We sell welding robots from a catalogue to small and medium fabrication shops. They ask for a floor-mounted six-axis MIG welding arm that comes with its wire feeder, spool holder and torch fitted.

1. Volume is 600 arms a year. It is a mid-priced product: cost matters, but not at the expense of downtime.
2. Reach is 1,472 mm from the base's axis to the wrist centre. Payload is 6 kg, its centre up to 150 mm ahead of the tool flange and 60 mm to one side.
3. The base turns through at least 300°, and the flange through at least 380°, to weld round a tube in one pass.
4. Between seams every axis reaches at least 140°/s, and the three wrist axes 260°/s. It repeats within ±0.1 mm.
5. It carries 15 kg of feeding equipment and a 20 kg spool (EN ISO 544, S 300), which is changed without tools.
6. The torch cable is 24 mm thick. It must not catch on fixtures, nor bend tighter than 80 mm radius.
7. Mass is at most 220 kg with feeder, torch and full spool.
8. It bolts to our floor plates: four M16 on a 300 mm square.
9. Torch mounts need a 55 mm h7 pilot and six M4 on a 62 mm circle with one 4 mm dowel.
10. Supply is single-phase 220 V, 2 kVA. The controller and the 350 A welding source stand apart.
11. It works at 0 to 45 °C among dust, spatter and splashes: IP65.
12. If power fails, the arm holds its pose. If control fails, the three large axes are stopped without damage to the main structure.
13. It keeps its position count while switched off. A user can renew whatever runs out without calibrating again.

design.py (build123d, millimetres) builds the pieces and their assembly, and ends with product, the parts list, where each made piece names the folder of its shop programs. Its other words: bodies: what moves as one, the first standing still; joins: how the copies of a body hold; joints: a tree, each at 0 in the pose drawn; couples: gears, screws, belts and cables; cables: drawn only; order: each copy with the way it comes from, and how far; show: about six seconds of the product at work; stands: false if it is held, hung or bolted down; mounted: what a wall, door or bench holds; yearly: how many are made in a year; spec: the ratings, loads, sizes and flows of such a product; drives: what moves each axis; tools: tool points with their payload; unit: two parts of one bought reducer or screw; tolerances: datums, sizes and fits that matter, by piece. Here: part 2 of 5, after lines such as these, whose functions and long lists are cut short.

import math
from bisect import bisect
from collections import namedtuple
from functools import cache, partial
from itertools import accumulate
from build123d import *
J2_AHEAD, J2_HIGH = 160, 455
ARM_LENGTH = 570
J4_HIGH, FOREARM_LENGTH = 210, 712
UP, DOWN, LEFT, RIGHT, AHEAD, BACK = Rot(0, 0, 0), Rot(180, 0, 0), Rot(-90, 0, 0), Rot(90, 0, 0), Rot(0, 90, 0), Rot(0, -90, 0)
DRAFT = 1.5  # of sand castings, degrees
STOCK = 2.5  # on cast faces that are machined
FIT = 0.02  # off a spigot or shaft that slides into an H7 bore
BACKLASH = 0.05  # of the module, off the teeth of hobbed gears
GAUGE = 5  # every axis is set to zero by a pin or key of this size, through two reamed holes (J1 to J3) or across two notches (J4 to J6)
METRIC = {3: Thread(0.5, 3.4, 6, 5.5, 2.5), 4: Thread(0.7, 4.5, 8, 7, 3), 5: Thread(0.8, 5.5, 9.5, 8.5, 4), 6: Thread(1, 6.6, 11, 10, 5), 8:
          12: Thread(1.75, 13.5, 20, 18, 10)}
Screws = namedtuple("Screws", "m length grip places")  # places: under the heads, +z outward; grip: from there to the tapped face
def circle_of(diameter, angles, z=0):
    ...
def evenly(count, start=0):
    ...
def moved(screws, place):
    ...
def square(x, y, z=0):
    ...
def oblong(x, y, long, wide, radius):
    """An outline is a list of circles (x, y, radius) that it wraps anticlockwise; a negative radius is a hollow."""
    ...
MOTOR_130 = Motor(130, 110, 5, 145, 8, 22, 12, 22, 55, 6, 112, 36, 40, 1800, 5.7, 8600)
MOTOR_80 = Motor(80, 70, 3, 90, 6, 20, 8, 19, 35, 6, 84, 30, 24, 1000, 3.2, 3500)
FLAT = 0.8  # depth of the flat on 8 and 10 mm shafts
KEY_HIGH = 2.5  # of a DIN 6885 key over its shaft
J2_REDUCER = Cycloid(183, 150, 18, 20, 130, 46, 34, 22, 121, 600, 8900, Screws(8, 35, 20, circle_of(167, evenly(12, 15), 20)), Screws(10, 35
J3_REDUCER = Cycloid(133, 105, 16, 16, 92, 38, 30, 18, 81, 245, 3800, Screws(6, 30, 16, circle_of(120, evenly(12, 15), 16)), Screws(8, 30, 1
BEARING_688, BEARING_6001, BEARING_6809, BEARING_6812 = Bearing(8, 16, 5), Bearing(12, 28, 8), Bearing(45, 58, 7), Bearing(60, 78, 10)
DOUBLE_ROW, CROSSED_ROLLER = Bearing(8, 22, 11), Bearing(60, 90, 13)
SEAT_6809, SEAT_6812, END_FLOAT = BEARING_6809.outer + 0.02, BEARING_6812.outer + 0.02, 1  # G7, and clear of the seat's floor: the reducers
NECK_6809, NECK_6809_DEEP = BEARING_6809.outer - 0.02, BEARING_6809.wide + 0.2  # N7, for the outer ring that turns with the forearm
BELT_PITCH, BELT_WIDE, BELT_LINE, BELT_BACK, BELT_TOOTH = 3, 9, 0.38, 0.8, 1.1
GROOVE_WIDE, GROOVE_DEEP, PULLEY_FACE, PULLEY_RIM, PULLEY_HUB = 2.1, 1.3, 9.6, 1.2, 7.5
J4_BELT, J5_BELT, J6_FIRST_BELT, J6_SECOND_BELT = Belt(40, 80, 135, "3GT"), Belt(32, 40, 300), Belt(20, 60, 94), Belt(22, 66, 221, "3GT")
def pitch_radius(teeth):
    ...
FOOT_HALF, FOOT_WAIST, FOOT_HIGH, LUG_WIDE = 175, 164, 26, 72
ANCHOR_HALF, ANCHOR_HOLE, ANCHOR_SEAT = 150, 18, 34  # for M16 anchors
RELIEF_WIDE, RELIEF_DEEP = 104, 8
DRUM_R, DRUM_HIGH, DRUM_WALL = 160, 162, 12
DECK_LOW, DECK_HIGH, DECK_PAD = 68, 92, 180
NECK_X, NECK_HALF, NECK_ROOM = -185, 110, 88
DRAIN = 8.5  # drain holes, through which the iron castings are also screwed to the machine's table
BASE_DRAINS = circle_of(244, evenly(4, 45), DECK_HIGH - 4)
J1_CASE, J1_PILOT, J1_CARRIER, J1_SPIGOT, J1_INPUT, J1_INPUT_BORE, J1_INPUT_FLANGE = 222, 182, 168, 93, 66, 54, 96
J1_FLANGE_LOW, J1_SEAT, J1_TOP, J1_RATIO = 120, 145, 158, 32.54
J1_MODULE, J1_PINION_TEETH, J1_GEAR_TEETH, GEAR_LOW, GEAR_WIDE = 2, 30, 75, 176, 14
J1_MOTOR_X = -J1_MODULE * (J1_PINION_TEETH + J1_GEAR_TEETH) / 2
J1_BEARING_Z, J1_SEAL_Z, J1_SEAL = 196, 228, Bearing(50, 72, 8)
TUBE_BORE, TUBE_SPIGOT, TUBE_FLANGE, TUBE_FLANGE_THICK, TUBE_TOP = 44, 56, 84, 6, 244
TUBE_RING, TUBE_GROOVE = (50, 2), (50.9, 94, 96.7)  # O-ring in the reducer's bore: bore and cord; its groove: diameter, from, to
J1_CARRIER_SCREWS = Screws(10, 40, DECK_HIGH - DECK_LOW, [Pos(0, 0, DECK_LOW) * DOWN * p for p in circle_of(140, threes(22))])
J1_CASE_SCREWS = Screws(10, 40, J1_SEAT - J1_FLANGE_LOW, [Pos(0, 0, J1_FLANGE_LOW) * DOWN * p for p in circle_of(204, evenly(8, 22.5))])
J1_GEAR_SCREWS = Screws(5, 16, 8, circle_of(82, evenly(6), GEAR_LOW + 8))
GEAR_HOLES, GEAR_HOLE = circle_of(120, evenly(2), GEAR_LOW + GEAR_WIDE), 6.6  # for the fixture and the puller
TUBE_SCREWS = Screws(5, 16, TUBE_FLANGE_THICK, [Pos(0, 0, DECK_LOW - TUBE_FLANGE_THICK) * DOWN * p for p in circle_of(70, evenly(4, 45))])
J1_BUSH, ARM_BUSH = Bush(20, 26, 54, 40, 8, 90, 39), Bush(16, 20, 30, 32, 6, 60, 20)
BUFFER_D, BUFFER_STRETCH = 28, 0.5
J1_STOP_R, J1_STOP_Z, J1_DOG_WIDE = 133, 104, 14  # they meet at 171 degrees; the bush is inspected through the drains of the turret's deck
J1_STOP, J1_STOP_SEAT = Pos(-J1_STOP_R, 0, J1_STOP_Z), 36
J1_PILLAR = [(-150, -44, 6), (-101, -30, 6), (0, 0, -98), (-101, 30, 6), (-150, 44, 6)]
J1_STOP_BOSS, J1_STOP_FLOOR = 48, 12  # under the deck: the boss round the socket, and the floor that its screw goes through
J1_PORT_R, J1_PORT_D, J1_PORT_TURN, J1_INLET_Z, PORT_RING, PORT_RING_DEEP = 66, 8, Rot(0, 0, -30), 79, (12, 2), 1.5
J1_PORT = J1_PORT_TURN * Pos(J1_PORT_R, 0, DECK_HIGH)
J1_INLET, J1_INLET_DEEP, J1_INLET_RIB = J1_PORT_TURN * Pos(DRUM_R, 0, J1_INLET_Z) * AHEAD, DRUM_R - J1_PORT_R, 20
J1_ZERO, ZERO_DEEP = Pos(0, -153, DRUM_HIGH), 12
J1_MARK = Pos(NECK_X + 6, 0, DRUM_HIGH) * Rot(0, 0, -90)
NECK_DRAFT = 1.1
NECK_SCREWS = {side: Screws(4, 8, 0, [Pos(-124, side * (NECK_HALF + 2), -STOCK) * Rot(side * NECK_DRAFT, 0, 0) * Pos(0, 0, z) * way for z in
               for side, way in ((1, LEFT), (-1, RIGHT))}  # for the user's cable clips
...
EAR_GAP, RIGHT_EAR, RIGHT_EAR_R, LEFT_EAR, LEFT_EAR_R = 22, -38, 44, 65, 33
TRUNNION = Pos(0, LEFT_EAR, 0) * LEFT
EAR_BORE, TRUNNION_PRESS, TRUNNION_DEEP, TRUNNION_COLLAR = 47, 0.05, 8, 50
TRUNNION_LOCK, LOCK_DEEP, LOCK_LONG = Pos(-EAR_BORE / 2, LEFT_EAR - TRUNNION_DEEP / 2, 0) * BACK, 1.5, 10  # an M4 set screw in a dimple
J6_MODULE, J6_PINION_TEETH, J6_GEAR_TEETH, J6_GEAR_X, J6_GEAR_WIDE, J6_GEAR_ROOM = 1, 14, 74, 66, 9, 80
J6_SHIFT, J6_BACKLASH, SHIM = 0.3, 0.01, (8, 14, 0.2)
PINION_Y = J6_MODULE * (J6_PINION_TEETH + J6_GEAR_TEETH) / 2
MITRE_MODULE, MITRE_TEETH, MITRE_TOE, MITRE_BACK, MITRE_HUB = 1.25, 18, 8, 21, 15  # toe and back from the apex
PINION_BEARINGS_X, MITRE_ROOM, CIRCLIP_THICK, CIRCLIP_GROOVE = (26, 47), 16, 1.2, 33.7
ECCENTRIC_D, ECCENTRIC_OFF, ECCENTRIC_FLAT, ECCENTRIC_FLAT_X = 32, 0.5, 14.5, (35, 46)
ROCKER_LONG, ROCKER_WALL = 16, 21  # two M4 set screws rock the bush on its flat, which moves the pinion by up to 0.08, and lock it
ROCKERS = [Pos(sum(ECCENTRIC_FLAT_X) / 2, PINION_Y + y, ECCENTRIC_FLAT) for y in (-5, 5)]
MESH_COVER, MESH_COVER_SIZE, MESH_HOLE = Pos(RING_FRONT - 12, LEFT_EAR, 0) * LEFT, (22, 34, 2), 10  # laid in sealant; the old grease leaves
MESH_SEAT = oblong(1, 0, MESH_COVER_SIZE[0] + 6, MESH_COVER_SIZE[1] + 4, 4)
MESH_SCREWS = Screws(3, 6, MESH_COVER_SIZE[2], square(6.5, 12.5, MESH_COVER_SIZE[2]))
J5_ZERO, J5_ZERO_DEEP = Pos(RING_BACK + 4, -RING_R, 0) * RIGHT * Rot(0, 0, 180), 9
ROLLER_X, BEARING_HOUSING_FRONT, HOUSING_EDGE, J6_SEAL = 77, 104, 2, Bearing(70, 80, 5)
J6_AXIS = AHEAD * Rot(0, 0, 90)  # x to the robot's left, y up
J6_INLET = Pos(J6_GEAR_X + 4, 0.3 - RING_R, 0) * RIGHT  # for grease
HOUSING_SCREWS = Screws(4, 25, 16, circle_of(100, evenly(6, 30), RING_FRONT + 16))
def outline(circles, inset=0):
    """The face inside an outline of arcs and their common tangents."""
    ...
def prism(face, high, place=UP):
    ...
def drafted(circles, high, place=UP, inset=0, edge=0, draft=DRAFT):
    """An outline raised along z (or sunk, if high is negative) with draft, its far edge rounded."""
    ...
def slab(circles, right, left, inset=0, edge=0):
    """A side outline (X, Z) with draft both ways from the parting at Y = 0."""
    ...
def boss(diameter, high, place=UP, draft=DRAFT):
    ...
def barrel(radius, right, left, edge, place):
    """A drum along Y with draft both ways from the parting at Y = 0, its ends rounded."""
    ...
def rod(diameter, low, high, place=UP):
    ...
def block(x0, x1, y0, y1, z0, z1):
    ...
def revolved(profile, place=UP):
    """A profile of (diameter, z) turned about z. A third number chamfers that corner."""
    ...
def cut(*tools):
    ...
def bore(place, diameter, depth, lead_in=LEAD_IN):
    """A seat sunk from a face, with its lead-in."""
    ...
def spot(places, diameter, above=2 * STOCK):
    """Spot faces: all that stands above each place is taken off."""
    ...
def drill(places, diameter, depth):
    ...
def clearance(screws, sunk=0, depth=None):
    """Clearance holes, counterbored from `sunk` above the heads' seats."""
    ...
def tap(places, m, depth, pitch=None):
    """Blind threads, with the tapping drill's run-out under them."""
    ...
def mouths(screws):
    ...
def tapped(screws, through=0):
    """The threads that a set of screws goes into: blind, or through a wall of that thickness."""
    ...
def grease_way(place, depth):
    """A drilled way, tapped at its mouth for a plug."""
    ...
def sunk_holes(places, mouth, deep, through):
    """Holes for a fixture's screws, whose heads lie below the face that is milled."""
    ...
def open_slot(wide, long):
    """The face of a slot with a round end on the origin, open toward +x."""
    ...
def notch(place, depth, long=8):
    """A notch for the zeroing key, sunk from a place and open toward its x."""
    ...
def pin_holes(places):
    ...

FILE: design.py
def spur(module, teeth, shift=0, backlash=BACKLASH):
    """The face of an involute gear, 20 degrees, with a tooth on +x."""
    pressure, pitch = math.radians(20), module * teeth / 2
    base, tip, root = pitch * math.cos(pressure), pitch + module * (1 + shift), pitch - module * (1.25 - shift)
    half = (math.pi / 2 + 2 * shift * math.tan(pressure) - backlash) / teeth + math.tan(pressure) - pressure
    start = max(base, root)
    flank = [(r, half - math.tan(a := math.acos(base / r)) + a) for r in (start, (start + tip) / 2, tip)]
    edges = []
    for k in range(teeth):
        at = lambda r, angle: Vector(r * math.cos(angle + k * math.tau / teeth), r * math.sin(angle + k * math.tau / teeth))
        foot, step = flank[0][1], math.tau / teeth
        edges += [Edge.make_three_point_arc(*(at(r, -a) for r, a in flank)), Edge.make_line(at(tip, -flank[2][1]), at(tip, flank[2][1])), Edge.make_three_point_arc(*(at(r, a) for r, a in flank[::-1]))]
        gap = [at(start, foot), at(root, foot), at(root, step - foot), at(start, step - foot)]
        edges += [Edge.make_line(a, b) for a, b in zip(gap, gap[1:]) if (a - b).length > 1e-6]
    return Face(Wire(edges))


def pulley_diameter(teeth):
    return 2 * (pitch_radius(teeth) - BELT_LINE)


def toothed(teeth):
    """The face of a belt pulley, with a groove on +x."""
    radius, half = pulley_diameter(teeth) / 2, GROOVE_WIDE / 2
    mouth, centre = math.sqrt(radius ** 2 - half ** 2), radius - GROOVE_DEEP + half
    edges = []
    for angle in evenly(teeth):
        at = lambda x, y, more=0: Vector(x, y).rotate(Axis.Z, angle + more * 360 / teeth)
        groove = [at(mouth, -half), at(centre - half, 0), at(mouth, half)]
        edges += [Edge.make_three_point_arc(*groove), Edge.make_three_point_arc(groove[2], at(radius, 0, 0.5), at(mouth, -half, 1))]
    return Face(Wire(edges))


def keyway(shaft, key, low, high):
    return block(0, shaft / 2 + KEY_HIGH + 0.3, -key / 2, key / 2, low, high)


def bent(points, thick, radius, wide):
    """A strip of sheet along a centre line in XY, with inner bend radius `radius`, from z = 0 to `wide`."""
    with BuildSketch() as strip:
        with BuildLine():
            FilletPolyline(*points, radius=radius + thick / 2)
        trace(line_width=thick)
    return Solid.extrude(strip.face(), (0, 0, wide))


def section(x, y0, y1, z0, z1, n, mid, slope):
    """The outline across X at x: y0 to y1 wide at height mid, z0 to z1 high; n: 2 an ellipse, 6 nearly square. Both halves lean in by slope."""
    y, half, edges = (y0 + y1) / 2, (y1 - y0) / 2, []
    for high in (z1 - mid, z0 - mid):
        lean = min(slope * abs(high), 0.6 * half)
        turns = [k * math.pi / 400 for k in range(401)]
        rise = [abs(math.sin(t)) ** (2 / n) if 0 < k < 400 else 0 for k, t in enumerate(turns)]
        fine = [Vector(x, y + (half - lean * r) * math.copysign(abs(math.cos(t)) ** (2 / n), math.cos(t)), mid + high * r) for t, r in zip(turns, rise)]
        run = [0, *accumulate((b - a).length for a, b in zip(fine, fine[1:]))]
        spots = [(bisect(run, s := run[-1] * k / 12) - 1, s) for k in range(1, 12)]
        points = [fine[0], *(fine[i] + (fine[i + 1] - fine[i]) * ((s - run[i]) / (run[i + 1] - run[i])) for i, s in spots), fine[-1]]
        ways = [Vector(0, -lean, way * high).normalized() * (run[-1] / 12) for way in (1, -1)]
        edges.append(Edge.make_spline(points, ways, parameters=list(range(13)), scale=False))
    return Wire(edges)


def barrel_end(row, depth):
    """Rows that close an end as a barrel about z."""
    x, y0, y1, z0, z1, n, mid = row
    rows = []
    for f in (0.12, 0.2, 0.3, 0.4, 0.5, 0.6, 0.7, 0.8, 0.87, 0.93, 0.97, 0.99, 1):
        fz = 1 - (1 - f) ** 4 * 1.3
        rows.append((x + depth * (1 - math.sqrt(1 - f * f)), y0 * f, y1 * f, mid + (z0 - mid) * fz, mid + (z1 - mid) * fz, n, mid))
    return rows


def flowing(rows, count, place):
    """A smooth solid along X through rows (x, y0, y1, z0, z1, n, mid), lofted at even steps on curves that never overshoot them."""
    steps = [math.hypot(b[0] - a[0], max(abs(v - u) for u, v in zip(a[1:5], b[1:5]))) for a, b in zip(rows, rows[1:])]
    rates = [[(v - u) / h for u, v in zip(a, b)] for a, b, h in zip(rows, rows[1:], steps)]
    slopes = [rates[0], *([2 * p * q / (p + q) if p * q > 0 else 0 for p, q in zip(a, b)] for a, b in zip(rates, rates[1:])), rates[-1]]
    even = []
    for i in range(count):
        s, k = i * sum(steps) / (count - 1), 0
        while k < len(steps) - 1 and s > steps[k]:
            s, k = s - steps[k], k + 1
        t, h = s / steps[k], steps[k]
        even.append([(1 + 2 * t) * (1 - t) ** 2 * a + t * (1 - t) ** 2 * h * p + t * t * (3 - 2 * t) * b + t * t * (t - 1) * h * q for a, b, p, q in zip(rows[k], rows[k + 1], slopes[k], slopes[k + 1])])
    near = [(even[max(k - 1, 0)], even[min(k + 1, count - 1)]) for k in range(count)]
    steep = [min(math.hypot(1, abs(b[2] - a[2]) / (b[0] - a[0])), 4) for a, b in near]
    return Solid.make_loft([place * section(*row, math.tan(math.radians(DRAFT)) * s) for row, s in zip(even, steep)])


def motor_screws(motor):
    return Screws(motor.m, motor.screw, motor.flange, [DOWN * p for p in circle_of(motor.circle, evenly(4, 45), motor.flange)])


def bush_screws(bush, places):
    return Screws(bush.m, bush.screw, bush.grip + bush.sunk, [p * Pos(0, 0, bush.grip) for p in places])


def stop_sockets(bush, places, through=0):
    for place in places:
        bore(place, bush.shank, bush.sunk)
    tapped(bush_screws(bush, places), through)


# ================================================================ castings
def foot_outline():
    lug, corner = FOOT_HALF - LUG_WIDE, FOOT_HALF - 25
    side = [(corner, -corner, 25), (FOOT_HALF - 10, -lug - 10, 10), (FOOT_WAIST + 10, 12 - lug, -10), (FOOT_WAIST + 10, lug - 12, -10), (FOOT_HALF - 10, lug + 10, 10)]
    return [(*tuple(Vector(x, y).rotate(Axis.Z, angle))[:2], r) for angle in evenly(4) for x, y, r in side]


@cache
def base_hollow():
    """The room under the deck, and the way from it through the neck."""
    inner = 2 * (DRUM_R - DRUM_WALL)
    with BuildPart() as room:
        add(revolved([(0, -STOCK), (inner, -STOCK), (inner - 4, DECK_LOW + 4, 8), (DECK_PAD + 12, DECK_LOW + 4), (DECK_PAD, DECK_LOW - STOCK), (TUBE_SPIGOT - 8, DECK_LOW - STOCK), (TUBE_SPIGOT - 8, DECK_HIGH + STOCK), (0, DECK_HIGH + STOCK)]))
        add(prism(outline(oblong(0, 82, 2 * NECK_ROOM, 128, 12)), 28, Pos(NECK_X - 7, 0, 0) * J6_AXIS))
        add(prism(outline(oblong(0, 40, 150, 40, 12)), 70, Pos(NECK_X + 5, 0, 0) * J6_AXIS))
        cut(rod(J1_STOP_BOSS, -J1_BUSH.sunk - J1_STOP_FLOOR, 0, J1_STOP))
        cut(J1_PORT_TURN * block(J1_PORT_R, DRUM_R, -J1_INLET_RIB / 2, J1_INLET_RIB / 2, J1_INLET_Z - J1_INLET_RIB / 2, DECK_HIGH))
    return room.part


@cache
def base_casting():
    inner = 2 * (DRUM_R - DRUM_WALL)
    with BuildPart() as base:
        add(drafted(foot_outline(), FOOT_HIGH + STOCK, Pos(0, 0, -STOCK), edge=3))
        add(boss(2 * DRUM_R + 4, DRUM_HIGH + 2 * STOCK, Pos(0, 0, -STOCK), draft=1.05))
        add(drafted(oblong(-150, 0, 2 * (-150 - NECK_X + STOCK + 2.5), 2 * NECK_HALF + 4, 6), DRUM_HIGH + 2 * STOCK, Pos(0, 0, -STOCK), draft=NECK_DRAFT))
        well = revolved([(0, DECK_HIGH + STOCK), (DECK_PAD - 6, DECK_HIGH + STOCK), (DECK_PAD + 6, DECK_HIGH - 4), (inner - 8, DECK_HIGH - 4, 8), (inner - 4, DRUM_HIGH + STOCK), (0, DRUM_HIGH + STOCK)])
        cut(well - drafted(J1_PILLAR, J1_STOP_Z + STOCK - 80, Pos(0, 0, 80)))  # the pillar of the J1 stop stays
    return base.part


def make_base():
    with BuildPart() as base:
        add(base_casting())
        cut(base_hollow())
        cut(block(-200, 200, -200, 200, -10, 0), block(-200, 200, -200, 200, DRUM_HIGH, 200), block(-200, NECK_X, -200, 200, -10, 200))
        cut(block(-RELIEF_WIDE / 2, RELIEF_WIDE / 2, -200, 200, -10, RELIEF_DEEP))
        anchors = square(ANCHOR_HALF, ANCHOR_HALF, FOOT_HIGH - 1.5)
        spot(anchors, ANCHOR_SEAT)
        drill(anchors, ANCHOR_HOLE, FOOT_HIGH)
        spot([Pos(0, 0, DECK_HIGH), Pos(0, 0, DECK_LOW) * DOWN], DECK_PAD + 12)
        bore(Pos(0, 0, DECK_HIGH), J1_SPIGOT, 6)
        bore(Pos(0, 0, DECK_LOW) * DOWN, TUBE_SPIGOT, DECK_HIGH - DECK_LOW)
        clearance(J1_CARRIER_SCREWS)
        tapped(TUBE_SCREWS)
        spot([J1_STOP], J1_STOP_SEAT, DRUM_HIGH - J1_STOP_Z)
        stop_sockets(J1_BUSH, [J1_STOP], J1_STOP_FLOOR)
        drill([J1_PORT], PORT_RING[0] + 2 * PORT_RING[1], PORT_RING_DEEP)
        cut(revolved([(0, 0), (0, J1_INLET_Z - DECK_HIGH - 0.3 * J1_PORT_D), (J1_PORT_D, J1_INLET_Z - DECK_HIGH), (J1_PORT_D, 0)], J1_PORT))
        grease_way(J1_INLET, J1_INLET_DEEP)
        drill([J1_ZERO], GAUGE, ZERO_DEEP)
        tapped(moved(MARK_SCREWS, J1_MARK))
        for screws in NECK_SCREWS.values():
            tapped(screws)
        tapped(BOX_SCREWS)
        tapped(EARTH_SCREW)
        drill(BASE_DRAINS, DRAIN, DECK_HIGH - DECK_LOW)
    return base.part


UPRIGHT = Plane(origin=(0, 0, 0), x_dir=(0, 0, 1), z_dir=(0, 1, 0)).location


def j1_dog():
    """The lug that meets the J1 stop: it is cast in one with the spigot and the roof."""
    return drafted(oblong(SPIGOT_R + 11, 0, 32, J1_DOG_WIDE, 3), J1_SEAT - RIM_LOW, Pos(0, 0, RIM_LOW + 1))


@cache
def turret_hollow():
    """The rooms of the gear and its pinion; and the room under the dome and the deck, which rises into the pedestal."""
    gears = revolved([(0, J1_SEAT - 10), (J1_PILOT - 8, J1_SEAT - 10), (J1_PILOT - 8, J1_TOP - 2), (GEAR_ROOM - 8, J1_TOP - 2), (GEAR_ROOM - 8, J1_BEARING_Z - 6), (J1_SEAL.outer - 10, J1_BEARING_Z - 6), (J1_SEAL.outer - 10, DECK_Z + 10), (0, DECK_Z + 10)])
    gears += [rod(PINION_ROOM - 8, PINION_FLOOR + 3, DECK_Z + 10, Pos(J1_MOTOR_X, 0)), block(J1_MOTOR_X, -60, -14, 14, PINION_FLOOR + 3, J1_BEARING_Z - 6)]
    with BuildPart() as room:
        wall = 2 * TURRET_WALL
        add(revolved([(2 * SPIGOT_R + 1, RIM_LOW - 30), (2 * SKIRT_ROOM, RIM_LOW - 30), (2 * SKIRT_ROOM, DOME_HIGH - 11, 17), (110, DOME_HIGH - 7), (110, J1_BEARING_Z + 8), (GEAR_ROOM + wall, J1_BEARING_Z + 8, 6),
                      (GEAR_ROOM + wall, J1_SEAT + 34), (2 * SPIGOT_R + 1, J1_SEAT + 34, 5)]))
        add(prism(outline(DECK, TURRET_WALL - 2), 22, Pos(0, 0, DECK_Z - TURRET_WALL - 22)) & (rod(2 * SKIRT_ROOM - 20, 0, 300) - rod(112, 0, 300)))
        rows = [(z, rear + wall, front - TURRET_WALL - 2, right + TURRET_WALL + 3, left - TURRET_WALL - 1, n, 5) for z, rear, front, right, left, n, _ in PEDESTAL[2:5]]
        add(flowing([(208, 62, 140, -48, 60, 3.6, 5), *rows, (346, 86, 196, -17, 50, 6, 5)], 8, UPRIGHT))
        solid = [(J1_MOTOR_X, 0, PINION_ROOM + wall, PINION_FLOOR - TURRET_WALL), (J1_MOTOR_X, 0, MOTOR_130.circle + 22, DECK_Z - 26), (J1_STOP_R + 2, 0, 40, RIM_LOW - STOCK)]
        solid += [(p.position.X, p.position.Y, 20, DECK_Z - 24) for p in HOOD_SCREWS.places] + [(p.position.X, p.position.Y, 26, DECK_Z - 22) for p in DECK_DRAINS]
        cut(*(rod(d, low, DECK_Z if low > RIM_LOW or x < 0 else 204, Pos(x, y)) for x, y, d, low in solid), rod(STOP_PAD, SHOULDER_RIGHT - STOP_LUG_Y, 5, J2_STOPS[1]), j1_dog())
    return gears, room.part


@cache
def turret_casting():
    with BuildPart() as turret:
        with BuildSketch(Plane.XZ):
            with BuildLine():
                Polyline((0, DOME_HIGH + 4), (0, J1_SEAT - STOCK), (SPIGOT_R - 1, J1_SEAT - STOCK), (SPIGOT_R, RIM_LOW), (RIM_R, RIM_LOW), (RIM_R, RIM_HIGH - 8), (RIM_R - 4, RIM_HIGH - 5), (RIM_R - 4, RIM_HIGH + 4))
                ThreePointArc((RIM_R - 4, RIM_HIGH + 4), (RIM_R - 14, DOME_HIGH - 11), (RIM_R - 36, DOME_HIGH - 3))
                Line((RIM_R - 36, DOME_HIGH - 3), (0, DOME_HIGH + 4))
            make_face()
        revolve(axis=Axis.Z)
        add(barrel(SHOULDER_R, SHOULDER_RIGHT + 2, SHOULDER_LEFT, 7, Pos(J2_AHEAD, 0, J2_HIGH)))
        add(flowing(PEDESTAL, 18, UPRIGHT))
        add(flowing(SIDE_WALL, 14, Rot(0, 0, SIDE_WALL_TURN) * UPRIGHT))
        add(prism(outline(DECK), DECK_Z + STOCK - RIM_HIGH + 4, Pos(0, 0, RIM_HIGH - 4)) & revolved([(0, RIM_HIGH - 6), (2 * RIM_R - 14, RIM_HIGH - 6), (480, DECK_Z - 8), (480, DECK_Z + 10), (0, DECK_Z + 10)]))
        add(boss(2 * SHOULDER_R - 8, STOCK - SHOULDER_RIGHT - 10, J2_SEAT * Pos(0, 0, SHOULDER_RIGHT + 10)))
        add(j1_dog())
        add(J2_LUG_TURN * slab(J2_LUG, SHOULDER_RIGHT - STOCK, STOP_LUG_Y))
        add(boss(STOP_PAD, STOCK - SHOULDER_RIGHT - 1, J2_STOPS[1] * Pos(0, 0, SHOULDER_RIGHT + 1)))
        add(slab(MARK_LUG, SHOULDER_RIGHT - STOCK, 8))
        add(drafted(BRACKET_PAD, BRACKET_Y + STOCK - 80, Pos(0, 80, 0) * LEFT))  # pad of the spool bracket
        for pad in RIM_PADS.values():
            add(drafted(oblong(0, 0, *RIM_PAD, 4), 26 + STOCK, pad * Pos(0, 0, -26)))
        cut(boss(CUP_D - 2, SHOULDER_LEFT - J2_MOTOR_Y - STOCK, Pos(J2_AHEAD, SHOULDER_LEFT, J2_HIGH) * RIGHT))
        cut(boss(J2_REDUCER.pilot - 8, 18, J2_SEAT * Pos(0, 0, STOCK) * DOWN))
        cut(*(boss(MOTOR_130.pilot - 12, 20, Pos(J2_AHEAD, 0, J2_HIGH) * way, draft=-2) for way in (LEFT, RIGHT)))
    return turret.part


def make_turret():
    with BuildPart() as turret:
        add(turret_casting())
        cut(*turret_hollow())
        underside = Pos(0, 0, J1_SEAT) * DOWN
        spot([underside], 2 * SPIGOT_R + 8)
        bore(underside, J1_PILOT, J1_TOP - J1_SEAT + 2)
        drill([underside], GEAR_ROOM, J1_BEARING_Z - 2 - J1_SEAT)
        bore(Pos(0, 0, J1_BEARING_Z - 2) * DOWN, SEAT_6812, BEARING_6812.wide + 2 + END_FLOAT)
        tapped(J1_CASE_SCREWS)
        drill([J1_ZERO * DOWN], GAUGE, DECK_Z - DRUM_HIGH)
        cut(prism(outline(DECK, DECK_CUT), 10, Pos(0, 0, DECK_Z)))
        bore(Pos(0, 0, DECK_Z), J1_SEAL.outer, DECK_Z - J1_BEARING_Z)
        bore(Pos(J1_MOTOR_X, 0, DECK_Z), MOTOR_130.pilot, MOTOR_130.pilot_high + 1)
        drill([Pos(J1_MOTOR_X, 0, DECK_Z)], PINION_ROOM, DECK_Z - PINION_FLOOR)
        tapped(moved(motor_screws(MOTOR_130), J1_MOTOR))
        tapped(HOOD_SCREWS)
        sunk_holes(DECK_DRAINS, *DRAIN_MOUTH, 40)
        spot([J2_SEAT], 2 * SHOULDER_R)
        spot(J2_STOPS[1:], STOP_PAD + 2)
        cut(J2_LUG_TURN * prism(outline(J2_LUG, -3), 5, Pos(0, SHOULDER_RIGHT, 0) * RIGHT), prism(outline(MARK_LUG, -3), 5, Pos(0, SHOULDER_RIGHT, 0) * RIGHT))
        bore(J2_SEAT, J2_REDUCER.pilot, J2_REDUCER.pilot_deep + 1)
        tapped(moved(J2_REDUCER.case_screws, J2_SEAT))
        stop_sockets(ARM_BUSH, J2_STOPS)
        drill([J2_ZERO], GAUGE, ZERO_DEEP)
        spot([J2_MOTOR * DOWN], CUP_D, SHOULDER_LEFT)
        bore(J2_MOTOR * DOWN, MOTOR_130.pilot, MOTOR_130.pilot_high + 1)
        tapped(moved(motor_screws(MOTOR_130), J2_MOTOR))
        cut(prism(outline(BRACKET_PAD, -4), 10, Pos(0, BRACKET_Y, 0) * LEFT))
        tapped(BRACKET_SCREWS)
        for side, pad in RIM_PADS.items():
            cut(prism(outline(oblong(0, 0, *RIM_PAD, 4), -3), 5, pad))
            drill(LIFT_HOLES[side], *LIFT_THREAD)
        cut(block(J2_AHEAD - 30, J2_AHEAD + 50, -40, 20, MARK_LUG_Z, MARK_LUG_Z + 5))
        tapped(moved(MARK_SCREWS, J2_MARK))
        grease_way(J2_PLUG, J2_PLUG_DEEP)
        grease_way(J1_OUTLET, J1_OUTLET_DEEP)
    return turret.part


ARM_PLANE = Plane(origin=(0, 0, 0), x_dir=(0, 0, 1), z_dir=(0, -1, 0)).location


@cache
def arm_body():
    low, high = ARM_ROWS[0], ARM_ROWS[-1]
    return flowing(barrel_end(low, low[2]) + ARM_ROWS[1:-1] + barrel_end(high, -high[2])[::-1], 48, ARM_PLANE)


@cache
def arm_hollow():
    """The two bolt pockets, and the room between them."""
    rows = [(x, y0 + wall, y1 - wall, max(z0 + ARM_WALL, floor), z1 - wall, n, mid + 14) for (x, y0, y1, z0, z1, n, mid), wall, floor in zip(ARM_ROWS[2:8], (14, 9, ARM_WALL, ARM_WALL, 9, 13), (101, 100, 0, 0, 96, 101))]
    pockets = [drafted(pocket, POCKET_FLOOR - 175, Pos(0, -175, 0) * RIGHT, inset=-3, edge=6, draft=2.5) for pocket in (LOW_POCKET, HIGH_POCKET)]
    ribs = [drafted(rib, 20, Pos(0, 2 - POCKET_FLOOR, 0) * RIGHT, draft=2.5) for rib in POCKET_RIBS]
    domes = [boss(48, 6, Pos(0, 1 - POCKET_FLOOR, z) * RIGHT, draft=55) for z in (0, ARM_LENGTH)]  # over the input gears
    stops = [boss(2 * STOP_BOSS_R - 4, STOP_BOSS_Y - 84, Pos(p.position.X, -84, p.position.Z) * RIGHT, draft=2.5) for p in (J2_DOG, J3_STOPS[1])]
    return flowing(rows, 12, ARM_PLANE) + pockets - (ribs + domes) - stops


@cache
def arm_casting():
    with BuildPart() as arm:
        add(arm_body())
        for pad in (LOW_PAD, HIGH_PAD):
            add(drafted(pad, ARM_FACE - STOCK - 94, Pos(0, -94, 0) * RIGHT, draft=3))
        add(Pos(0, -ARM_PARTING, 0) * slab(STOP_LUG, ARM_PARTING - STOP_BOSS_Y, ARM_PARTING + STOCK - ARM_FACE))
        for seat in mouths(CLIP_SCREWS):
            add(boss(30, 20 + STOCK, seat * Pos(0, 0, -20), draft=8))
    return arm.part


def bolt_fan(screws):
    """The recess that a group of three screws shares, about the middle one, with x outward."""
    radius = METRIC[screws.m].counterbore / 2 + 1
    group = [(screws.places[1].inverse() * p).position for p in screws.places[:3]]
    return outline([(p.X, p.Y, radius) for p in group] + [(FAN_ROOT + radius - math.hypot(*tuple(screws.places[1].position)[:2]), 0, radius)])

def make_lower_arm():
    with BuildPart() as arm:
        add(arm_casting())
        cut(arm_hollow())
        cut(block(-100, 100, -ARM_FACE, 0, -100, 700))
        for reducer, seat in ((J2_REDUCER, J2_ON_ARM), (J3_REDUCER, J3_ON_ARM)):
            bore(seat * Pos(0, 0, reducer.high - ARM_RECESS) * DOWN, reducer.output, ARM_RECESS)
            clearance(moved(reducer.output_screws, seat))
            cut(*(prism(bolt_fan(reducer.output_screws), 8, seat * p) for p in reducer.output_screws.places[1::3]))
        stop_sockets(ARM_BUSH, [J2_DOG, *J3_STOPS])
        for place, wall in ARM_ZEROS:
            drill([place], GAUGE, wall)
        drill(ARM_HOLES, *ARM_HOLE)
        spot(ARM_PLUGS, PLUG_HEAD + 2)
        for plug in ARM_PLUGS:
            grease_way(plug, PLUG_WALL)
        drill(ARM_RING_SEATS, ARM_RING[0] + 2 * ARM_RING[1], ARM_RING_DEEP)
        drill([p * Pos(0, 0, 4) for p in ARM_DRAINS], DRAIN, POCKET_FLOOR - ARM_FACE + 4)
        spot(mouths(CLIP_SCREWS), 32)
        tapped(CLIP_SCREWS)
    return arm.part


@cache
def elbow_hollow():
    """The belt room, the barrel's inside and the wiring room."""
    axis = J4_AXIS * J6_AXIS
    with BuildPart() as room:
        add(prism(outline(BELT_ROOM, STOCK), BELT_FLOOR - STOCK - 50, axis * Pos(0, 0, 50)))
        add(revolved([(0, 80), (64, 80), (64, 112), (128, 112, 8), (136, 176, 8), (J4_BODY - 8, 176), (J4_BODY - 8, J4_SEAT_X + STOCK), (J4_FLANGE - 6, J4_SEAT_X + STOCK), (J4_FLANGE - 6, 245), (0, 245)], axis))
        cut(rod(32, TOP_PAD_Z - 36, TOP_PAD_Z, Pos(TOP_PAD_X, 0)))  # the boss of the lifting eye stays
    with BuildPart() as wiring:
        add(prism(outline(WIRING_ROOM), 130, Pos(0, 36, 0) * RIGHT))
        add(prism(outline(oblong(141, 110, 96, 32, 12)), 62, Pos(0, 36, 0) * RIGHT))
        add([prism(outline(room), 64, Pos(0, 37, 0) * RIGHT) for room in (COLUMN_ROOM, oblong(192, 127, 48, 20, 9))])
        add(prism(outline(BOX_ROOM), 56, Pos(0, -38, 0) * RIGHT) - rod(2 * BARREL_R - 4, 0, 250, axis))
        add(prism(outline(oblong(5, 112, 44, 28, 12)), 40, Pos(60, 0, 0) * J6_AXIS))
    return room.part, wiring.part


@cache
def elbow_casting():
    axis = J4_AXIS * J6_AXIS
    with BuildPart() as elbow:
        add(slab(ELBOW_SIDE, ELBOW_RIGHT + 2, ELBOW_LEFT, edge=7))
        cut(drafted(GUSSET_RECESS, GUSSET_DEEP, Pos(0, ELBOW_LEFT, 0) * RIGHT, edge=2, draft=3), drafted(GUSSET_RECESS, -GUSSET_DEEP, Pos(0, ELBOW_RIGHT + 2, 0) * RIGHT, edge=2, draft=3))
        add(revolved([(0, 90), (2 * HOUSING_R - 4, 90), (2 * HOUSING_R - 4, 108), (2 * BARREL_R, 120), (2 * BARREL_R, BARREL_FRONT + STOCK), (0, BARREL_FRONT + STOCK)], axis))
        lobe = slab(oblong((HOUSING_BACK + HOUSING_FRONT) / 2, J4_HIGH, HOUSING_FRONT - HOUSING_BACK + 10, 200, 6), -80, 165)
        add(prism(outline(HOUSING), 70, axis * Pos(0, 0, 45)) & lobe)
        add(drafted(SIDE_BOX, STOCK - SIDE_BOX_Y, RIGHT, inset=-2))
        add(slab(oblong(TOP_PAD_X, TOP_PAD_Z - 14, TOP_PAD, 28 + 2 * STOCK, 6), -TOP_PAD / 2, TOP_PAD / 2, edge=4))
        add(drafted(J3_PAD, STOCK - ELBOW_RIGHT, RIGHT))
        cut(boss(ELBOW_CUP - 2, ELBOW_LEFT - J3_MOTOR_Y - STOCK, Pos(0, ELBOW_LEFT, 0) * RIGHT))
        cut(boss(J3_REDUCER.pilot - 8, 16, J3_SEAT * Pos(0, 0, STOCK) * DOWN))
        cut(boss(MOTOR_80.pilot - 12, 30, RIGHT, draft=-2), boss(MOTOR_80.pilot - 12, 10, LEFT, draft=-2))
    return elbow.part


def make_elbow_housing():
    axis = J4_AXIS * J6_AXIS
    with BuildPart() as elbow:
        add(elbow_casting())
        cut(*elbow_hollow())
        cut(prism(outline(J3_PAD, -4), 5, J3_SEAT))
        bore(J3_SEAT, J3_REDUCER.pilot, J3_REDUCER.pilot_deep + 1)
        tapped(moved(J3_REDUCER.case_screws, J3_SEAT))
        cut(prism(outline(BLOCK_POCKET), BLOCK_SUNK, J3_BLOCK))
        tapped(moved(BLOCK_SCREWS, J3_BLOCK))
        drill([J3_ZERO], GAUGE, ZERO_DEEP)
        cut(block(90, 250, SIDE_BOX_Y - 10, SIDE_BOX_Y, 70, 260))
        tapped(SIDE_COVER_SCREWS)
        spot([J3_MOTOR * DOWN], ELBOW_CUP, ELBOW_LEFT)
        bore(J3_MOTOR * DOWN, MOTOR_80.pilot, MOTOR_80.pilot_high + 1)
        tapped(moved(motor_screws(MOTOR_80), J3_MOTOR))
        grease_way(J3_INLET, J3_INLET_DEEP)
        spot([ELBOW_GROMMET], GROMMET_HOLE + 14)
        drill([ELBOW_GROMMET], GROMMET_HOLE, 12)
        cut(block(-130, PLATFORM_END, -60, 60, PLATFORM_Z, PLATFORM_Z + 6), block(120, 200, -40, 40, TOP_PAD_Z, TOP_PAD_Z + 10))
        cut(prism(outline(TIP_GROOVE), 5, Pos(0, 0, PLATFORM_Z - TIP_GROOVE_DEEP)))
        tapped(TRAY_BLIND)
        tapped(TRAY_THROUGH, through=PLATFORM_WALL)
        tap([Pos(TOP_PAD_X, 0, TOP_PAD_Z)], *EYE_THREAD)
        spot([axis * Pos(0, 0, BARREL_FRONT)], 2 * BARREL_R + 10)
        spot([J4_SEAT], J4_FLANGE + 1, 30)
        notch(J4_SEAT * Pos(0, 0, BARREL_FRONT - J4_SEAT_X) * J4_ZERO, J4_ZERO_DEEP)
        bore(J4_SEAT, J4_BODY, J4_SEAT_DEEP)
        tapped(moved(J4_CASE_SCREWS, J4_SEAT))
        cut(block(40, HOUSING_BACK, -90, 170, J4_HIGH - 80, J4_HIGH + 80))
        cut(prism(outline(BELT_ROOM), BELT_FLOOR - 50, axis * Pos(0, 0, 50)))
        cut(block(HOUSING_FRONT, HOUSING_FRONT + 10, J4_MOTOR_PAD, 170, J4_HIGH - 80, J4_HIGH + 80), prism(outline(J4_MOTOR_WINDOW), 10, axis * Pos(0, 0, BELT_FLOOR)))
        rear = J4_AXIS * Pos(BELT_FLOOR, 0, 0) * BACK
        bore(rear, SEAT_6812, J4_BEARING_X + BEARING_6812.wide + END_FLOAT - BELT_FLOOR)
        drill([rear], BEARING_6812.outer - 6, 22)
        sunk_holes(ELBOW_FIXING, *FIXING_MOUTH, 30)
        drill(J4_WALL_HOLES, METRIC[J4_PLATE_SCREWS.m].clearance + TENSION, HOUSING_FRONT - BELT_FLOOR)
        tapped(moved(REAR_PLATE_SCREWS, REAR_PLATE))
        pin_holes([REAR_PLATE * p for p in REAR_PINS])
        spot([JACK], 11)
        drill([JACK], METRIC[4].clearance, LOBE_WALL)
    return elbow.part


def fork_plan(more=0, rear=None):
    """The gap between the cheeks, seen from above; `rear` closes it, or else it runs on to the neck."""
    half = [(90, FORK_HALF - 16, 16), (FORK_STEP[1], FORK_HALF - 18, 18), (FORK_STEP[0], TUNNEL_HALF + 18, -18)]
    return outline([(x, -y, r) for x, y, r in half[::-1]] + half + [(rear or NECK_BACK, 0, TUNNEL_HALF)], -more)


@cache
def forearm_hollow():
    """The bay of the wrist motors, with its windows, and the chamber of the J4 screws."""
    with BuildPart() as bay:
        floor, rear = TUNNEL_ROOF + WEB, BULKHEAD[1]
        add(prism(outline([(rear + 2, floor + 2, 2), (SLOT_END - 12, floor + 6, 6), (SLOT_END - 12, 66, 6), (rear + 6, 72, 6)]), 2 * TUNNEL_HALF, Pos(0, TUNNEL_HALF, 0) * RIGHT))
        add(rod(NECK_CHAMBER, NECK_WALL_X, BULKHEAD[0], AHEAD) & block(NECK_WALL_X, 0, -TUNNEL_HALF, TUNNEL_HALF, 0, 60))
        add(prism(outline(oblong(0, 0, *BAY_ENTRY_SIZE)), -12, BAY_ENTRY))
        add(prism(outline(MOTOR_WINDOW), 140, Pos(0, 70, 0) * RIGHT))
        add([prism(outline(window), -side * 30, Pos(0, side * 40, 0) * RIGHT) for side, window in PLUG_WINDOWS.items()])
    return bay.part


def belt_recess(side):
    """The recess under a side cover, less the bosses of its screws."""
    face = Pos(0, side * (CHEEK_Y + STOCK), 0) * RIGHT
    room = drafted(FOREARM_SIDE, side * (CHEEK_Y + STOCK - TUNNEL_HALF), face, inset=RIM_WALL) - prism(fork_plan(WEB), 200, Pos(0, 0, -90))
    return room - [boss(COVER_BOSS, 45, Pos(x, side * TUNNEL_HALF, z) * (LEFT if side > 0 else RIGHT)) for x, z in COVER_HOLES]


def plate_pads():
    """The seats of the two motor plates and of the bearing seat."""
    return (J6_PLATE, MOTOR_PLATE), (IDLER, SEAT_PLATE), (J5_PLATE, MOTOR_PLATE)


@cache
def forearm_casting():
    with BuildPart() as forearm:
        add(slab(FOREARM_SIDE, -CHEEK_Y - STOCK, CHEEK_Y + STOCK, inset=-CHEEK_Y * math.tan(math.radians(DRAFT))))
        slot = prism(fork_plan(rear=SLOT_END + TUNNEL_HALF), 200, Pos(0, 0, -90))  # for the torch cable, which comes out of a tunnel
        cut(slot + block(NECK_WALL_X, SLOT_END + TUNNEL_HALF + 10, -TUNNEL_HALF, TUNNEL_HALF, -90, TUNNEL_ROOF))
        fillet([e for e in forearm.edges(Select.NEW) if e.center().X > -425], FORK_EDGE)
        neck = revolved([(0, NECK_BACK - STOCK), (2 * NECK_R, NECK_BACK - STOCK), (2 * NECK_R, NECK_BACK + 9), (2 * NECK_R - 16, NECK_BACK + 14), (2 * NECK_R - 36, -436), (0, -436)], AHEAD)
        add(neck - block(NECK_WALL_X, -430, -TUNNEL_HALF, TUNNEL_HALF, -46, TUNNEL_ROOF))
        add(boss(2 * BOSS_R, FORK_HALF + 2 + BOSS_Y, Pos(0, -FORK_HALF - 2, 0) * LEFT))
        cut(belt_recess(1), belt_recess(-1))
        add(boss(BEARING_6809.outer + 14, FORK_SEAT + STOCK - FORK_HALF - 2, Pos(0, FORK_HALF + 2, 0) * LEFT))
        cut(boss(J5_BODY - 8, 40, Pos(0, BOSS_Y + 2, 0) * RIGHT, draft=-2), boss(BEARING_6809.outer - 11, 20, Pos(0, FORK_HALF - 2, 0) * LEFT, draft=-2))
        for place, plate in plate_pads():
            high = abs(place.position.Y) + STOCK - TUNNEL_HALF
            add(drafted(plate, high, place * Pos(0, 0, STOCK - high), inset=-1))
    return forearm.part


def make_forearm():
    with BuildPart() as forearm:
        add(forearm_casting())
        cut(forearm_hollow())
        cut(block(-500, 70, CHEEK_Y, 100, -100, 100), block(-500, 70, -100, -CHEEK_Y, -100, 100))
        rear = Pos(NECK_BACK, 0, 0) * BACK
        spot([rear], 2 * NECK_R + 10)
        bore(rear, J4_OUTPUT, ARM_RECESS)
        bore(rear * Pos(0, 0, -ARM_RECESS), NECK_6809, NECK_6809_DEEP)
        bore(NECK_SHOULDER * DOWN, J4_SEAL.outer, J4_SEAL.wide + J4_SEAL_GAP, 0.3)
        drill([rear], NECK_BORE, NECK_WALL_X - NECK_BACK + 1)
        spot([NECK_SEAT], NECK_SEAT_D, NECK_SEAT_WIDE)
        notch(rear * Rot(0, 0, 180) * J4_ZERO, NECK_ZERO_DEEP)
        drill([p * Pos(0, 0, 3) for p in DRIVER_HOLES], PLUG_THREAD, DRIVER_WALL + 3)
        drill(WEB_HOLES[1] + WEB_HOLES[-1], PLUG_THREAD, WEB)
        clearance(moved(J4_OUTPUT_SCREWS, J4_ON_FOREARM))
        drill([J4_ON_FOREARM * J4_DOWEL * DOWN], DOWEL_D, DOWEL_LONG / 2 + 2)
        for screws in COVER_SCREWS.values():
            tapped(screws)
        for place, plate in plate_pads():
            cut(prism(outline(plate, -2), STOCK + 1, place))
        for screws, place in ((MOTOR_PLATE_SCREWS, J6_PLATE), (SEAT_SCREWS, IDLER), (MOTOR_PLATE_SCREWS, J5_PLATE)):
            tapped(moved(screws, place))
        drill([IDLER], SEAT_HOLE, 10)
        seat = Pos(0, FORK_SEAT, 0) * LEFT
        spot([seat], BEARING_6809.outer + 16)
        bore(seat, SEAT_6809, FORK_SEAT - FORK_HALF + 1)
        spot([J5_SEAT * DOWN], J5_FLANGE + 1, 20)
        bore(J5_SEAT * DOWN, J5_BODY, 26)
        tapped(moved(J5_CASE_SCREWS, J5_SEAT))
        cut(block(NOSE_R - 1, 70, -CHEEK_Y, MARK_FLAT, -30, 30))
        tapped(moved(MARK_SCREWS, MARK), through=RIM_WALL + 1)
    return forearm.part


@cache
def cover_casting(side):
    """A side cover of the forearm, on its joint face."""
    face = Pos(0, -side * STOCK, 0) * RIGHT
    with BuildPart() as cover:
        add(drafted(FOREARM_SIDE, -side * (COVER_HIGH + STOCK), face, edge=COVER_EDGE))
        room = drafted(FOREARM_SIDE, -side * (COVER_HIGH + STOCK - COVER_WALL), face, inset=COVER_WALL + 0.5, edge=6)
        cut(room - [boss(16, 20, Pos(x, side * COVER_HIGH, z) * (RIGHT if side > 0 else LEFT), draft=2) for x, z in COVER_HOLES])
    return cover.part


def side_cover(side):
    with BuildPart() as cover:
        add(cover_casting(side))
        cut(block(-500, 70, -5 - side * 5, 5 - side * 5, -100, 100))
        clearance(moved(COVER_SCREWS[side], Pos(0, -side * COVER_Y, 0)), sunk=12)
    return cover.part


def make_left_cover():
    return side_cover(1)


def make_right_cover():
    return side_cover(-1)


@cache
def wrist_casting():
    with BuildPart() as wrist:
        parting = J6_AXIS * Pos(0, 0, RING_PARTING)
        add([drafted(RING, RING_BACK - RING_PARTING, parting, edge=7), drafted(RING, RING_FRONT + STOCK - RING_PARTING, parting, draft=1.1)])
        for inner, outer, radius in ((-EAR_GAP, RIGHT_EAR, RIGHT_EAR_R), (EAR_GAP, LEFT_EAR + 2, LEFT_EAR_R)):
            ear = prism(outline([(0, 0, radius), (RING_PARTING, -radius + 4, 6), (RING_PARTING, radius - 4, 6)]), 100, Pos(0, (inner + outer) / 2 + 50, 0) * RIGHT)
            wedge = drafted(oblong((inner + outer) / 2, 0, abs(outer - inner), 120, 4), -130, J6_AXIS * Pos(0, 0, RING_PARTING + 6), draft=1.1)
            ear &= wedge
            add(ear.fillet(2.5, [e for f in ear.faces().sort_by(SortBy.AREA)[-3:] if abs(f.normal_at().Y) > 0.9 for e in f.edges()]))
    return wrist.part


def make_wrist_housing():
    with BuildPart() as wrist:
        add(wrist_casting())
        cut(block(RING_FRONT, 100, -80, 80, -80, 80))
        front = J6_AXIS * Pos(0, 0, RING_FRONT)
        bore(front, CROSSED_ROLLER.outer, RING_FRONT - ROLLER_X)
        drill([front], J6_GEAR_ROOM, RING_FRONT - J6_GEAR_X + 2)
        bore(J6_AXIS * Pos(0, 0, J6_GEAR_X - 2), SLEEVE_D - 1, J6_GEAR_X - 1 - RING_BACK)
        pinion = front * Pos(PINION_Y, 0, 0)
        drill([pinion * Pos(0, ECCENTRIC_OFF, 0)], ECCENTRIC_D, RING_FRONT - PINION_BEARINGS_X[0])
        drill([pinion], BEARING_6001.outer - 3, RING_FRONT - MITRE_ROOM)
        groove = PINION_BEARINGS_X[1] + BEARING_6001.wide
        cut(rod(CIRCLIP_GROOVE, groove, groove + CIRCLIP_THICK + 0.1, J6_AXIS * Pos(PINION_Y, ECCENTRIC_OFF, 0)))
        drill([p * Pos(0, 0, ROCKER_WALL) for p in ROCKERS], 4, ROCKER_WALL)
        cut(prism(outline(MESH_SEAT), 5, MESH_COVER))
        drill([MESH_COVER], MESH_HOLE, 8)
        tapped(moved(MESH_SCREWS, MESH_COVER))
        notch(J5_ZERO, J5_ZERO_DEEP)
        tapped(moved(HOUSING_SCREWS, J6_AXIS))
        spot([TRUNNION], TRUNNION_COLLAR + 4)
        bore(TRUNNION, EAR_BORE, LEFT_EAR - EAR_GAP)
        drill([TRUNNION_LOCK * Pos(0, 0, LOCK_LONG + 1)], 4, LOCK_LONG + 2)
        grease_way(J6_INLET, RING_R - J6_GEAR_ROOM / 2 + 1)
        ear_screws = moved(J5_OUTPUT_SCREWS, J5_SEAT)
        spot([J5_SEAT * Pos(0, 0, J5_HIGH_OUT + ear_screws.grip)], EAR_BORE - 1)
        spot([J5_SEAT * Pos(0, 0, J5_HIGH_OUT) * DOWN], J5_OUTPUT)
        clearance(ear_screws)
    return wrist.part


@cache
def hood_casting():
    """The cover over the sheathed harness on the turret, on its joint face; what gets under it runs off through the deck."""
    foot = Pos(0, 0, -STOCK)
    with BuildPart() as hood:
        add(drafted(HOOD, HOOD_HIGH + STOCK, foot, edge=HOOD_EDGE - 1))
        add(drafted(oblong(GLAND_X, GLAND_Y + 7, 66, 22, 4), 68 + STOCK, foot, draft=1.1))  # pad of the gland
        room = drafted(HOOD, HOOD_HIGH + STOCK - HOOD_WALL, foot, inset=HOOD_WALL, edge=4)
        cut(room - [boss(20, HOOD_HIGH + STOCK, Pos(p.position.X, p.position.Y, HOOD_HIGH) * DOWN) for p in HOOD_SCREWS.places])
    return hood.part


def make_turret_cover():
    down = Pos(0, 0, -DECK_Z)
    with BuildPart() as hood:
        add(hood_casting())
        cut(block(-200, 140, -160, 60, -10, 0), block(-160, -75, -160, GLAND_Y, -10, 80))
        clearance(moved(HOOD_SCREWS, down), sunk=HOOD_HIGH)
        tapped(moved(GLAND_SCREWS, down * TURRET_GLAND), through=GLAND_WALL)
        for place, wide in ((TURRET_GLAND, GLAND_HOLE), (HOOD_OUTLET, OUTLET_HOLE)):  # open to the joint face, so that the cover lifts off the harness
            cut(prism(open_slot(wide, 42), -GLAND_WALL, down * place * Rot(0, 0, -90)))
    return hood.part


def elbow_cover_room():
    sections = ((-STOCK, outline(SIDE_BOX, 5)), (SIDE_COVER_RIM - 3, outline(SIDE_BOX, 6)), (SIDE_COVER_HIGH - 13, outline(SIDE_CROWN, 3)))
    return Solid.make_loft([(Pos(0, 0, z) * face).outer_wire() for z, face in sections], ruled=True)


@cache
def elbow_cover_casting():
    """The faceted cover of the elbow's wiring, on its joint face."""
    peak = SIDE_GLAND.position
    with BuildPart() as cover:
        add(drafted(SIDE_BOX, SIDE_COVER_RIM + STOCK, Pos(0, 0, -STOCK)))
        add(Solid.make_loft([(Pos(0, 0, SIDE_COVER_RIM) * outline(SIDE_BOX, 1)).outer_wire(), (Pos(0, 0, SIDE_COVER_HIGH) * outline(SIDE_CROWN)).outer_wire()], ruled=True))
        add(drafted(oblong(peak.X, peak.Z, GLAND_SIZE[1] + 2, GLAND_SIZE[0] + 2, 8), SIDE_COVER_HIGH + STOCK))
        cut(elbow_cover_room() - [boss(15, 20, Pos(p.position.X, p.position.Z, 16) * DOWN, draft=2) for p in SIDE_COVER_SCREWS.places])
    return cover.part


SIDE_COVER = Pos(0, SIDE_BOX_Y, 0) * RIGHT


def make_elbow_cover():
    with BuildPart() as cover:
        add(elbow_cover_casting())
        cut(block(90, 250, 70, 260, -10, 0), block(90, 250, 70, 260, SIDE_COVER_HIGH, 50))
        clearance(moved(SIDE_COVER_SCREWS, SIDE_COVER.inverse()), sunk=SIDE_COVER_HIGH)
        drill([SIDE_COVER.inverse() * SIDE_GLAND], GLAND_HOLE, SIDE_COVER_HIGH)
        tapped(moved(GLAND_SCREWS, SIDE_COVER.inverse() * ELBOW_GLAND))
    return cover.part


# ================================================================ turned pieces
# Profiles are (diameter, z), with a third number for a chamfer.
TUBE_LOW = DECK_LOW - TUBE_FLANGE_THICK
CABLE_TUBE = [(TUBE_BORE, TUBE_LOW, 1), (TUBE_FLANGE, TUBE_LOW, 0.5), (TUBE_FLANGE, DECK_LOW, 0.5), (TUBE_SPIGOT - FIT, DECK_LOW), (TUBE_SPIGOT - FIT, DECK_LOW + 12, 0.5),
              (J1_INPUT_BORE - 0.2, DECK_LOW + 12), (J1_INPUT_BORE - 0.2, TUBE_GROOVE[2] + 4, 1), (J1_SEAL.bore, TUBE_GROOVE[2] + 4), (J1_SEAL.bore, TUBE_TOP, 1), (TUBE_BORE, TUBE_TOP, 1)]


def groove(diameter, low, high):
    cut(rod(diameter + 6, low, high) - rod(diameter, low, high))


def make_cable_tube():
    with BuildPart() as tube:
        add(revolved(CABLE_TUBE))
        groove(*TUBE_GROOVE)
        clearance(TUBE_SCREWS)
    return tube.part

def tip_diameter(module, teeth, shift=0):
    return module * (teeth + 2 + 2 * shift)


def hobbed(module, teeth, low, high, shift=0, backlash=BACKLASH):
    """What the hob takes out of a blank."""
    return rod(tip_diameter(module, teeth, shift) + 1, low, high) - prism(spur(module, teeth, shift, backlash), high - low, Pos(0, 0, low))


CENTRE_GEAR = [(BEARING_6812.bore, GEAR_LOW, 0.5), (tip_diameter(J1_MODULE, J1_GEAR_TEETH), GEAR_LOW), (tip_diameter(J1_MODULE, J1_GEAR_TEETH), GEAR_LOW + GEAR_WIDE),
               (66, GEAR_LOW + GEAR_WIDE), (66, J1_BEARING_Z, 0.5), (BEARING_6812.bore, J1_BEARING_Z, 0.5)]


def make_centre_gear():
    with BuildPart() as gear:
        add(revolved(CENTRE_GEAR))
        cut(hobbed(J1_MODULE, J1_GEAR_TEETH, GEAR_LOW, GEAR_LOW + GEAR_WIDE))
        clearance(J1_GEAR_SCREWS, sunk=GEAR_WIDE)
        drill(GEAR_HOLES, GEAR_HOLE, GEAR_WIDE)
    return gear.part


# In the motor's frame: its flange at z = 0, its shaft along +z.
PINION_END, PINION_SEAT, PINION_WASHER = DECK_Z - GEAR_LOW + 1, MOTOR_130.shaft_long + 0.5, (6.6, 28, 2)
J1_PINION = [(MOTOR_130.shaft, MOTOR_130.pilot_high + 1, 0.5), (38, MOTOR_130.pilot_high + 1, 0.5), (38, PINION_END - GEAR_WIDE - 2), (tip_diameter(J1_MODULE, J1_PINION_TEETH), PINION_END - GEAR_WIDE - 2),
             (tip_diameter(J1_MODULE, J1_PINION_TEETH), PINION_END), (30, PINION_END, 0.5), (30, PINION_SEAT), (MOTOR_130.shaft, PINION_SEAT)]


def make_j1_pinion():
    with BuildPart() as pinion:
        add(revolved(J1_PINION))
        cut(hobbed(J1_MODULE, J1_PINION_TEETH, PINION_END - GEAR_WIDE - 2, PINION_END))
        cut(keyway(MOTOR_130.shaft, MOTOR_130.key, 0, PINION_END))
    return pinion.part


def bush_root(bush):
    """The height of the cone between a bush's shank and the part that bends."""
    return (bush.shank - bush.d) / 2


def bush_profile(bush):
    size = METRIC[bush.m]
    return [(size.clearance, -bush.sunk), (bush.shank - FIT, -bush.sunk, 0.5), (bush.shank - FIT, 0), (bush.d, bush_root(bush)), (bush.d, bush.long, 0.5),
            (size.counterbore, bush.long), (size.counterbore, bush.grip), (size.clearance, bush.grip)]


def stop_bush(size):
    with BuildPart() as bush:
        add(revolved(bush_profile(size)))
    return bush.part


def make_j1_stop_bush():
    return stop_bush(J1_BUSH)


def make_stop_bush():
    return stop_bush(ARM_BUSH)


def buffer_sizes(bush):
    """Its bore, and where it begins and ends on its bush."""
    return bush.d - BUFFER_STRETCH, bush_root(bush), bush.long - 1


def stop_buffer(bush):
    """It is stretched over its bush."""
    inside, low, high = buffer_sizes(bush)
    with BuildPart() as buffer:
        add(rod(BUFFER_D, low, high))
        cut(rod(inside, low, high))
    return buffer.part


def make_j1_stop_buffer():
    return stop_buffer(J1_BUSH)


def make_stop_buffer():
    return stop_buffer(ARM_BUSH)


# In the J4 reducer's frame.
J4_SHAFT_BACK, J4_SHOULDER = J4_SHAFT_END - J4_SEAT_X, J4_BEARING_X + BEARING_6812.wide - J4_SEAT_X
J4_DRIVE_SHAFT = [(J4_BORE, J4_SHAFT_BACK, 0.5), (BEARING_6812.bore, J4_SHAFT_BACK, 0.5), (BEARING_6812.bore, J4_SHOULDER), (66, J4_SHOULDER, 0.5), (66, -J4_INPUT_DEEP - 5),
                  (J4_INPUT + 6, -J4_INPUT_DEEP - 5, 0.5), (J4_INPUT + 6, 2 - J4_INPUT_DEEP, 0.5), (J4_INPUT, 2 - J4_INPUT_DEEP, 0.3), (J4_INPUT, -J4_INPUT_DEEP), (J4_BORE, -J4_INPUT_DEEP, 0.5)]
J4_PULLEY = Pos(0, 0, J4_SHAFT_BACK) * DOWN


def make_j4_drive_shaft():
    with BuildPart() as shaft:
        add(revolved(J4_DRIVE_SHAFT))
        clearance(J4_INPUT_SCREWS)
        tapped(moved(J4_PULLEY_SCREWS, J4_PULLEY))
    return shaft.part


J4_HUB = J4_BEARING_X - J4_SHAFT_END
J4_PULLEY_BLANK = [(BEARING_6812.bore, -J4_HUB, 0.5), (66, -J4_HUB, 0.5), (66, 0), (pulley_diameter(J4_BELT.large), 0), (pulley_diameter(J4_BELT.large), PULLEY_FACE),
                   (J4_BORE, PULLEY_FACE), (J4_BORE, 0.1), (BEARING_6812.bore, 0.1)]


def grooves(teeth, low):
    """What the cutter takes out of a pulley's blank."""
    return rod(pulley_diameter(teeth) + 1, low, low + PULLEY_FACE) - prism(toothed(teeth), PULLEY_FACE, Pos(0, 0, low))


def make_j4_pulley():
    with BuildPart() as pulley:
        add(revolved(J4_PULLEY_BLANK))
        cut(grooves(J4_BELT.large, 0))
        clearance(J4_PULLEY_SCREWS, sunk=PULLEY_FACE)
    return pulley.part


# In the rear plate's frame.
SLEEVE_END = SLEEVE_SEAT - SLEEVE_LONG
J4_SLEEVE = [(SLEEVE_BORE, SLEEVE_END, 1), (SLEEVE_PILOT - FIT, SLEEVE_END, 0.8), (SLEEVE_PILOT - FIT, SLEEVE_SEAT), (SLEEVE_FLANGE, SLEEVE_SEAT),
             (SLEEVE_FLANGE, SLEEVE_SEAT + SLEEVE_FLANGE_THICK, 0.5), (SLEEVE_BORE, SLEEVE_SEAT + SLEEVE_FLANGE_THICK, 1.5)]
SLEEVE_WAIST = [(SLEEVE_PILOT, SLEEVE_END + SLEEVE_JOURNAL), (SLEEVE_D, SLEEVE_END + SLEEVE_JOURNAL + 2), (SLEEVE_D, -4), (SLEEVE_PILOT, -2)]  # inside the fast shaft


def make_j4_sleeve():
    with BuildPart() as sleeve:
        add(revolved(J4_SLEEVE))
        cut(revolved(SLEEVE_WAIST))
        clearance(SLEEVE_SCREWS)
    return sleeve.part


# In the bearing seat's frame.
SHAFT_8, SHOULDER_8, PULLEY_BOSS = BEARING_688.bore, 10.4, 20
IDLER_DISC, IDLER_END, CLIP_GROOVE = INNER_BELT_Y - PULLEY_FACE / 2 - LEFT_PAD_Y, OUTER_BELT_Y + 5 - LEFT_PAD_Y, (7, -SEAT_DEEP - 0.95, -SEAT_DEEP)
IDLER_SHAFT = [(0, -SEAT_DEEP - 3), (SHAFT_8, -SEAT_DEEP - 3, 0.5), (SHAFT_8, SEAT_THICK), (SHOULDER_8, SEAT_THICK), (SHOULDER_8, SEAT_THICK + 0.6), (PULLEY_BOSS, SEAT_THICK + 0.6), (PULLEY_BOSS, IDLER_DISC),
               (pulley_diameter(J6_FIRST_BELT.large), IDLER_DISC), (pulley_diameter(J6_FIRST_BELT.large), IDLER_DISC + PULLEY_FACE), (SHOULDER_8, IDLER_DISC + PULLEY_FACE), (SHOULDER_8, IDLER_DISC + PULLEY_FACE + 1.3),
               (SHAFT_8 - FIT, IDLER_DISC + PULLEY_FACE + 1.3), (SHAFT_8 - FIT, IDLER_END, 0.5), (0, IDLER_END)]
IDLER_FLAT = IDLER_DISC + PULLEY_FACE + 2


def make_intermediate_shaft():
    with BuildPart() as shaft:
        add(revolved(IDLER_SHAFT))
        cut(grooves(J6_FIRST_BELT.large, IDLER_DISC))
        groove(*CLIP_GROOVE)
        cut(block(SHAFT_8 / 2 - FLAT, 6, -5, 5, IDLER_FLAT, IDLER_END))
    return shaft.part


# In the trunnion's frame.
MITRE_SEAT, TRUNNION_END = PINION_Y + MITRE_BACK + SHIM[2] - LEFT_EAR, FORK_SEAT + 1 - LEFT_EAR
BEARING_END = MITRE_SEAT + DOUBLE_ROW.wide
WRIST_DISC, WRIST_SHAFT_END = OUTER_BELT_Y - PULLEY_FACE / 2 - LEFT_EAR, PINION_Y + MITRE_TOE + 0.3 - LEFT_EAR
WRIST_PULLEY = [(0, WRIST_SHAFT_END), (SHAFT_8, WRIST_SHAFT_END, 0.3), (SHAFT_8, BEARING_END), (SHOULDER_8, BEARING_END), (SHOULDER_8, TRUNNION_END + 0.6), (PULLEY_BOSS, TRUNNION_END + 0.6), (PULLEY_BOSS, WRIST_DISC),
                (pulley_diameter(J6_SECOND_BELT.large), WRIST_DISC), (pulley_diameter(J6_SECOND_BELT.large), WRIST_DISC + PULLEY_FACE), (0, WRIST_DISC + PULLEY_FACE)]
END_SCREW = 8  # M4, with a flanged button head
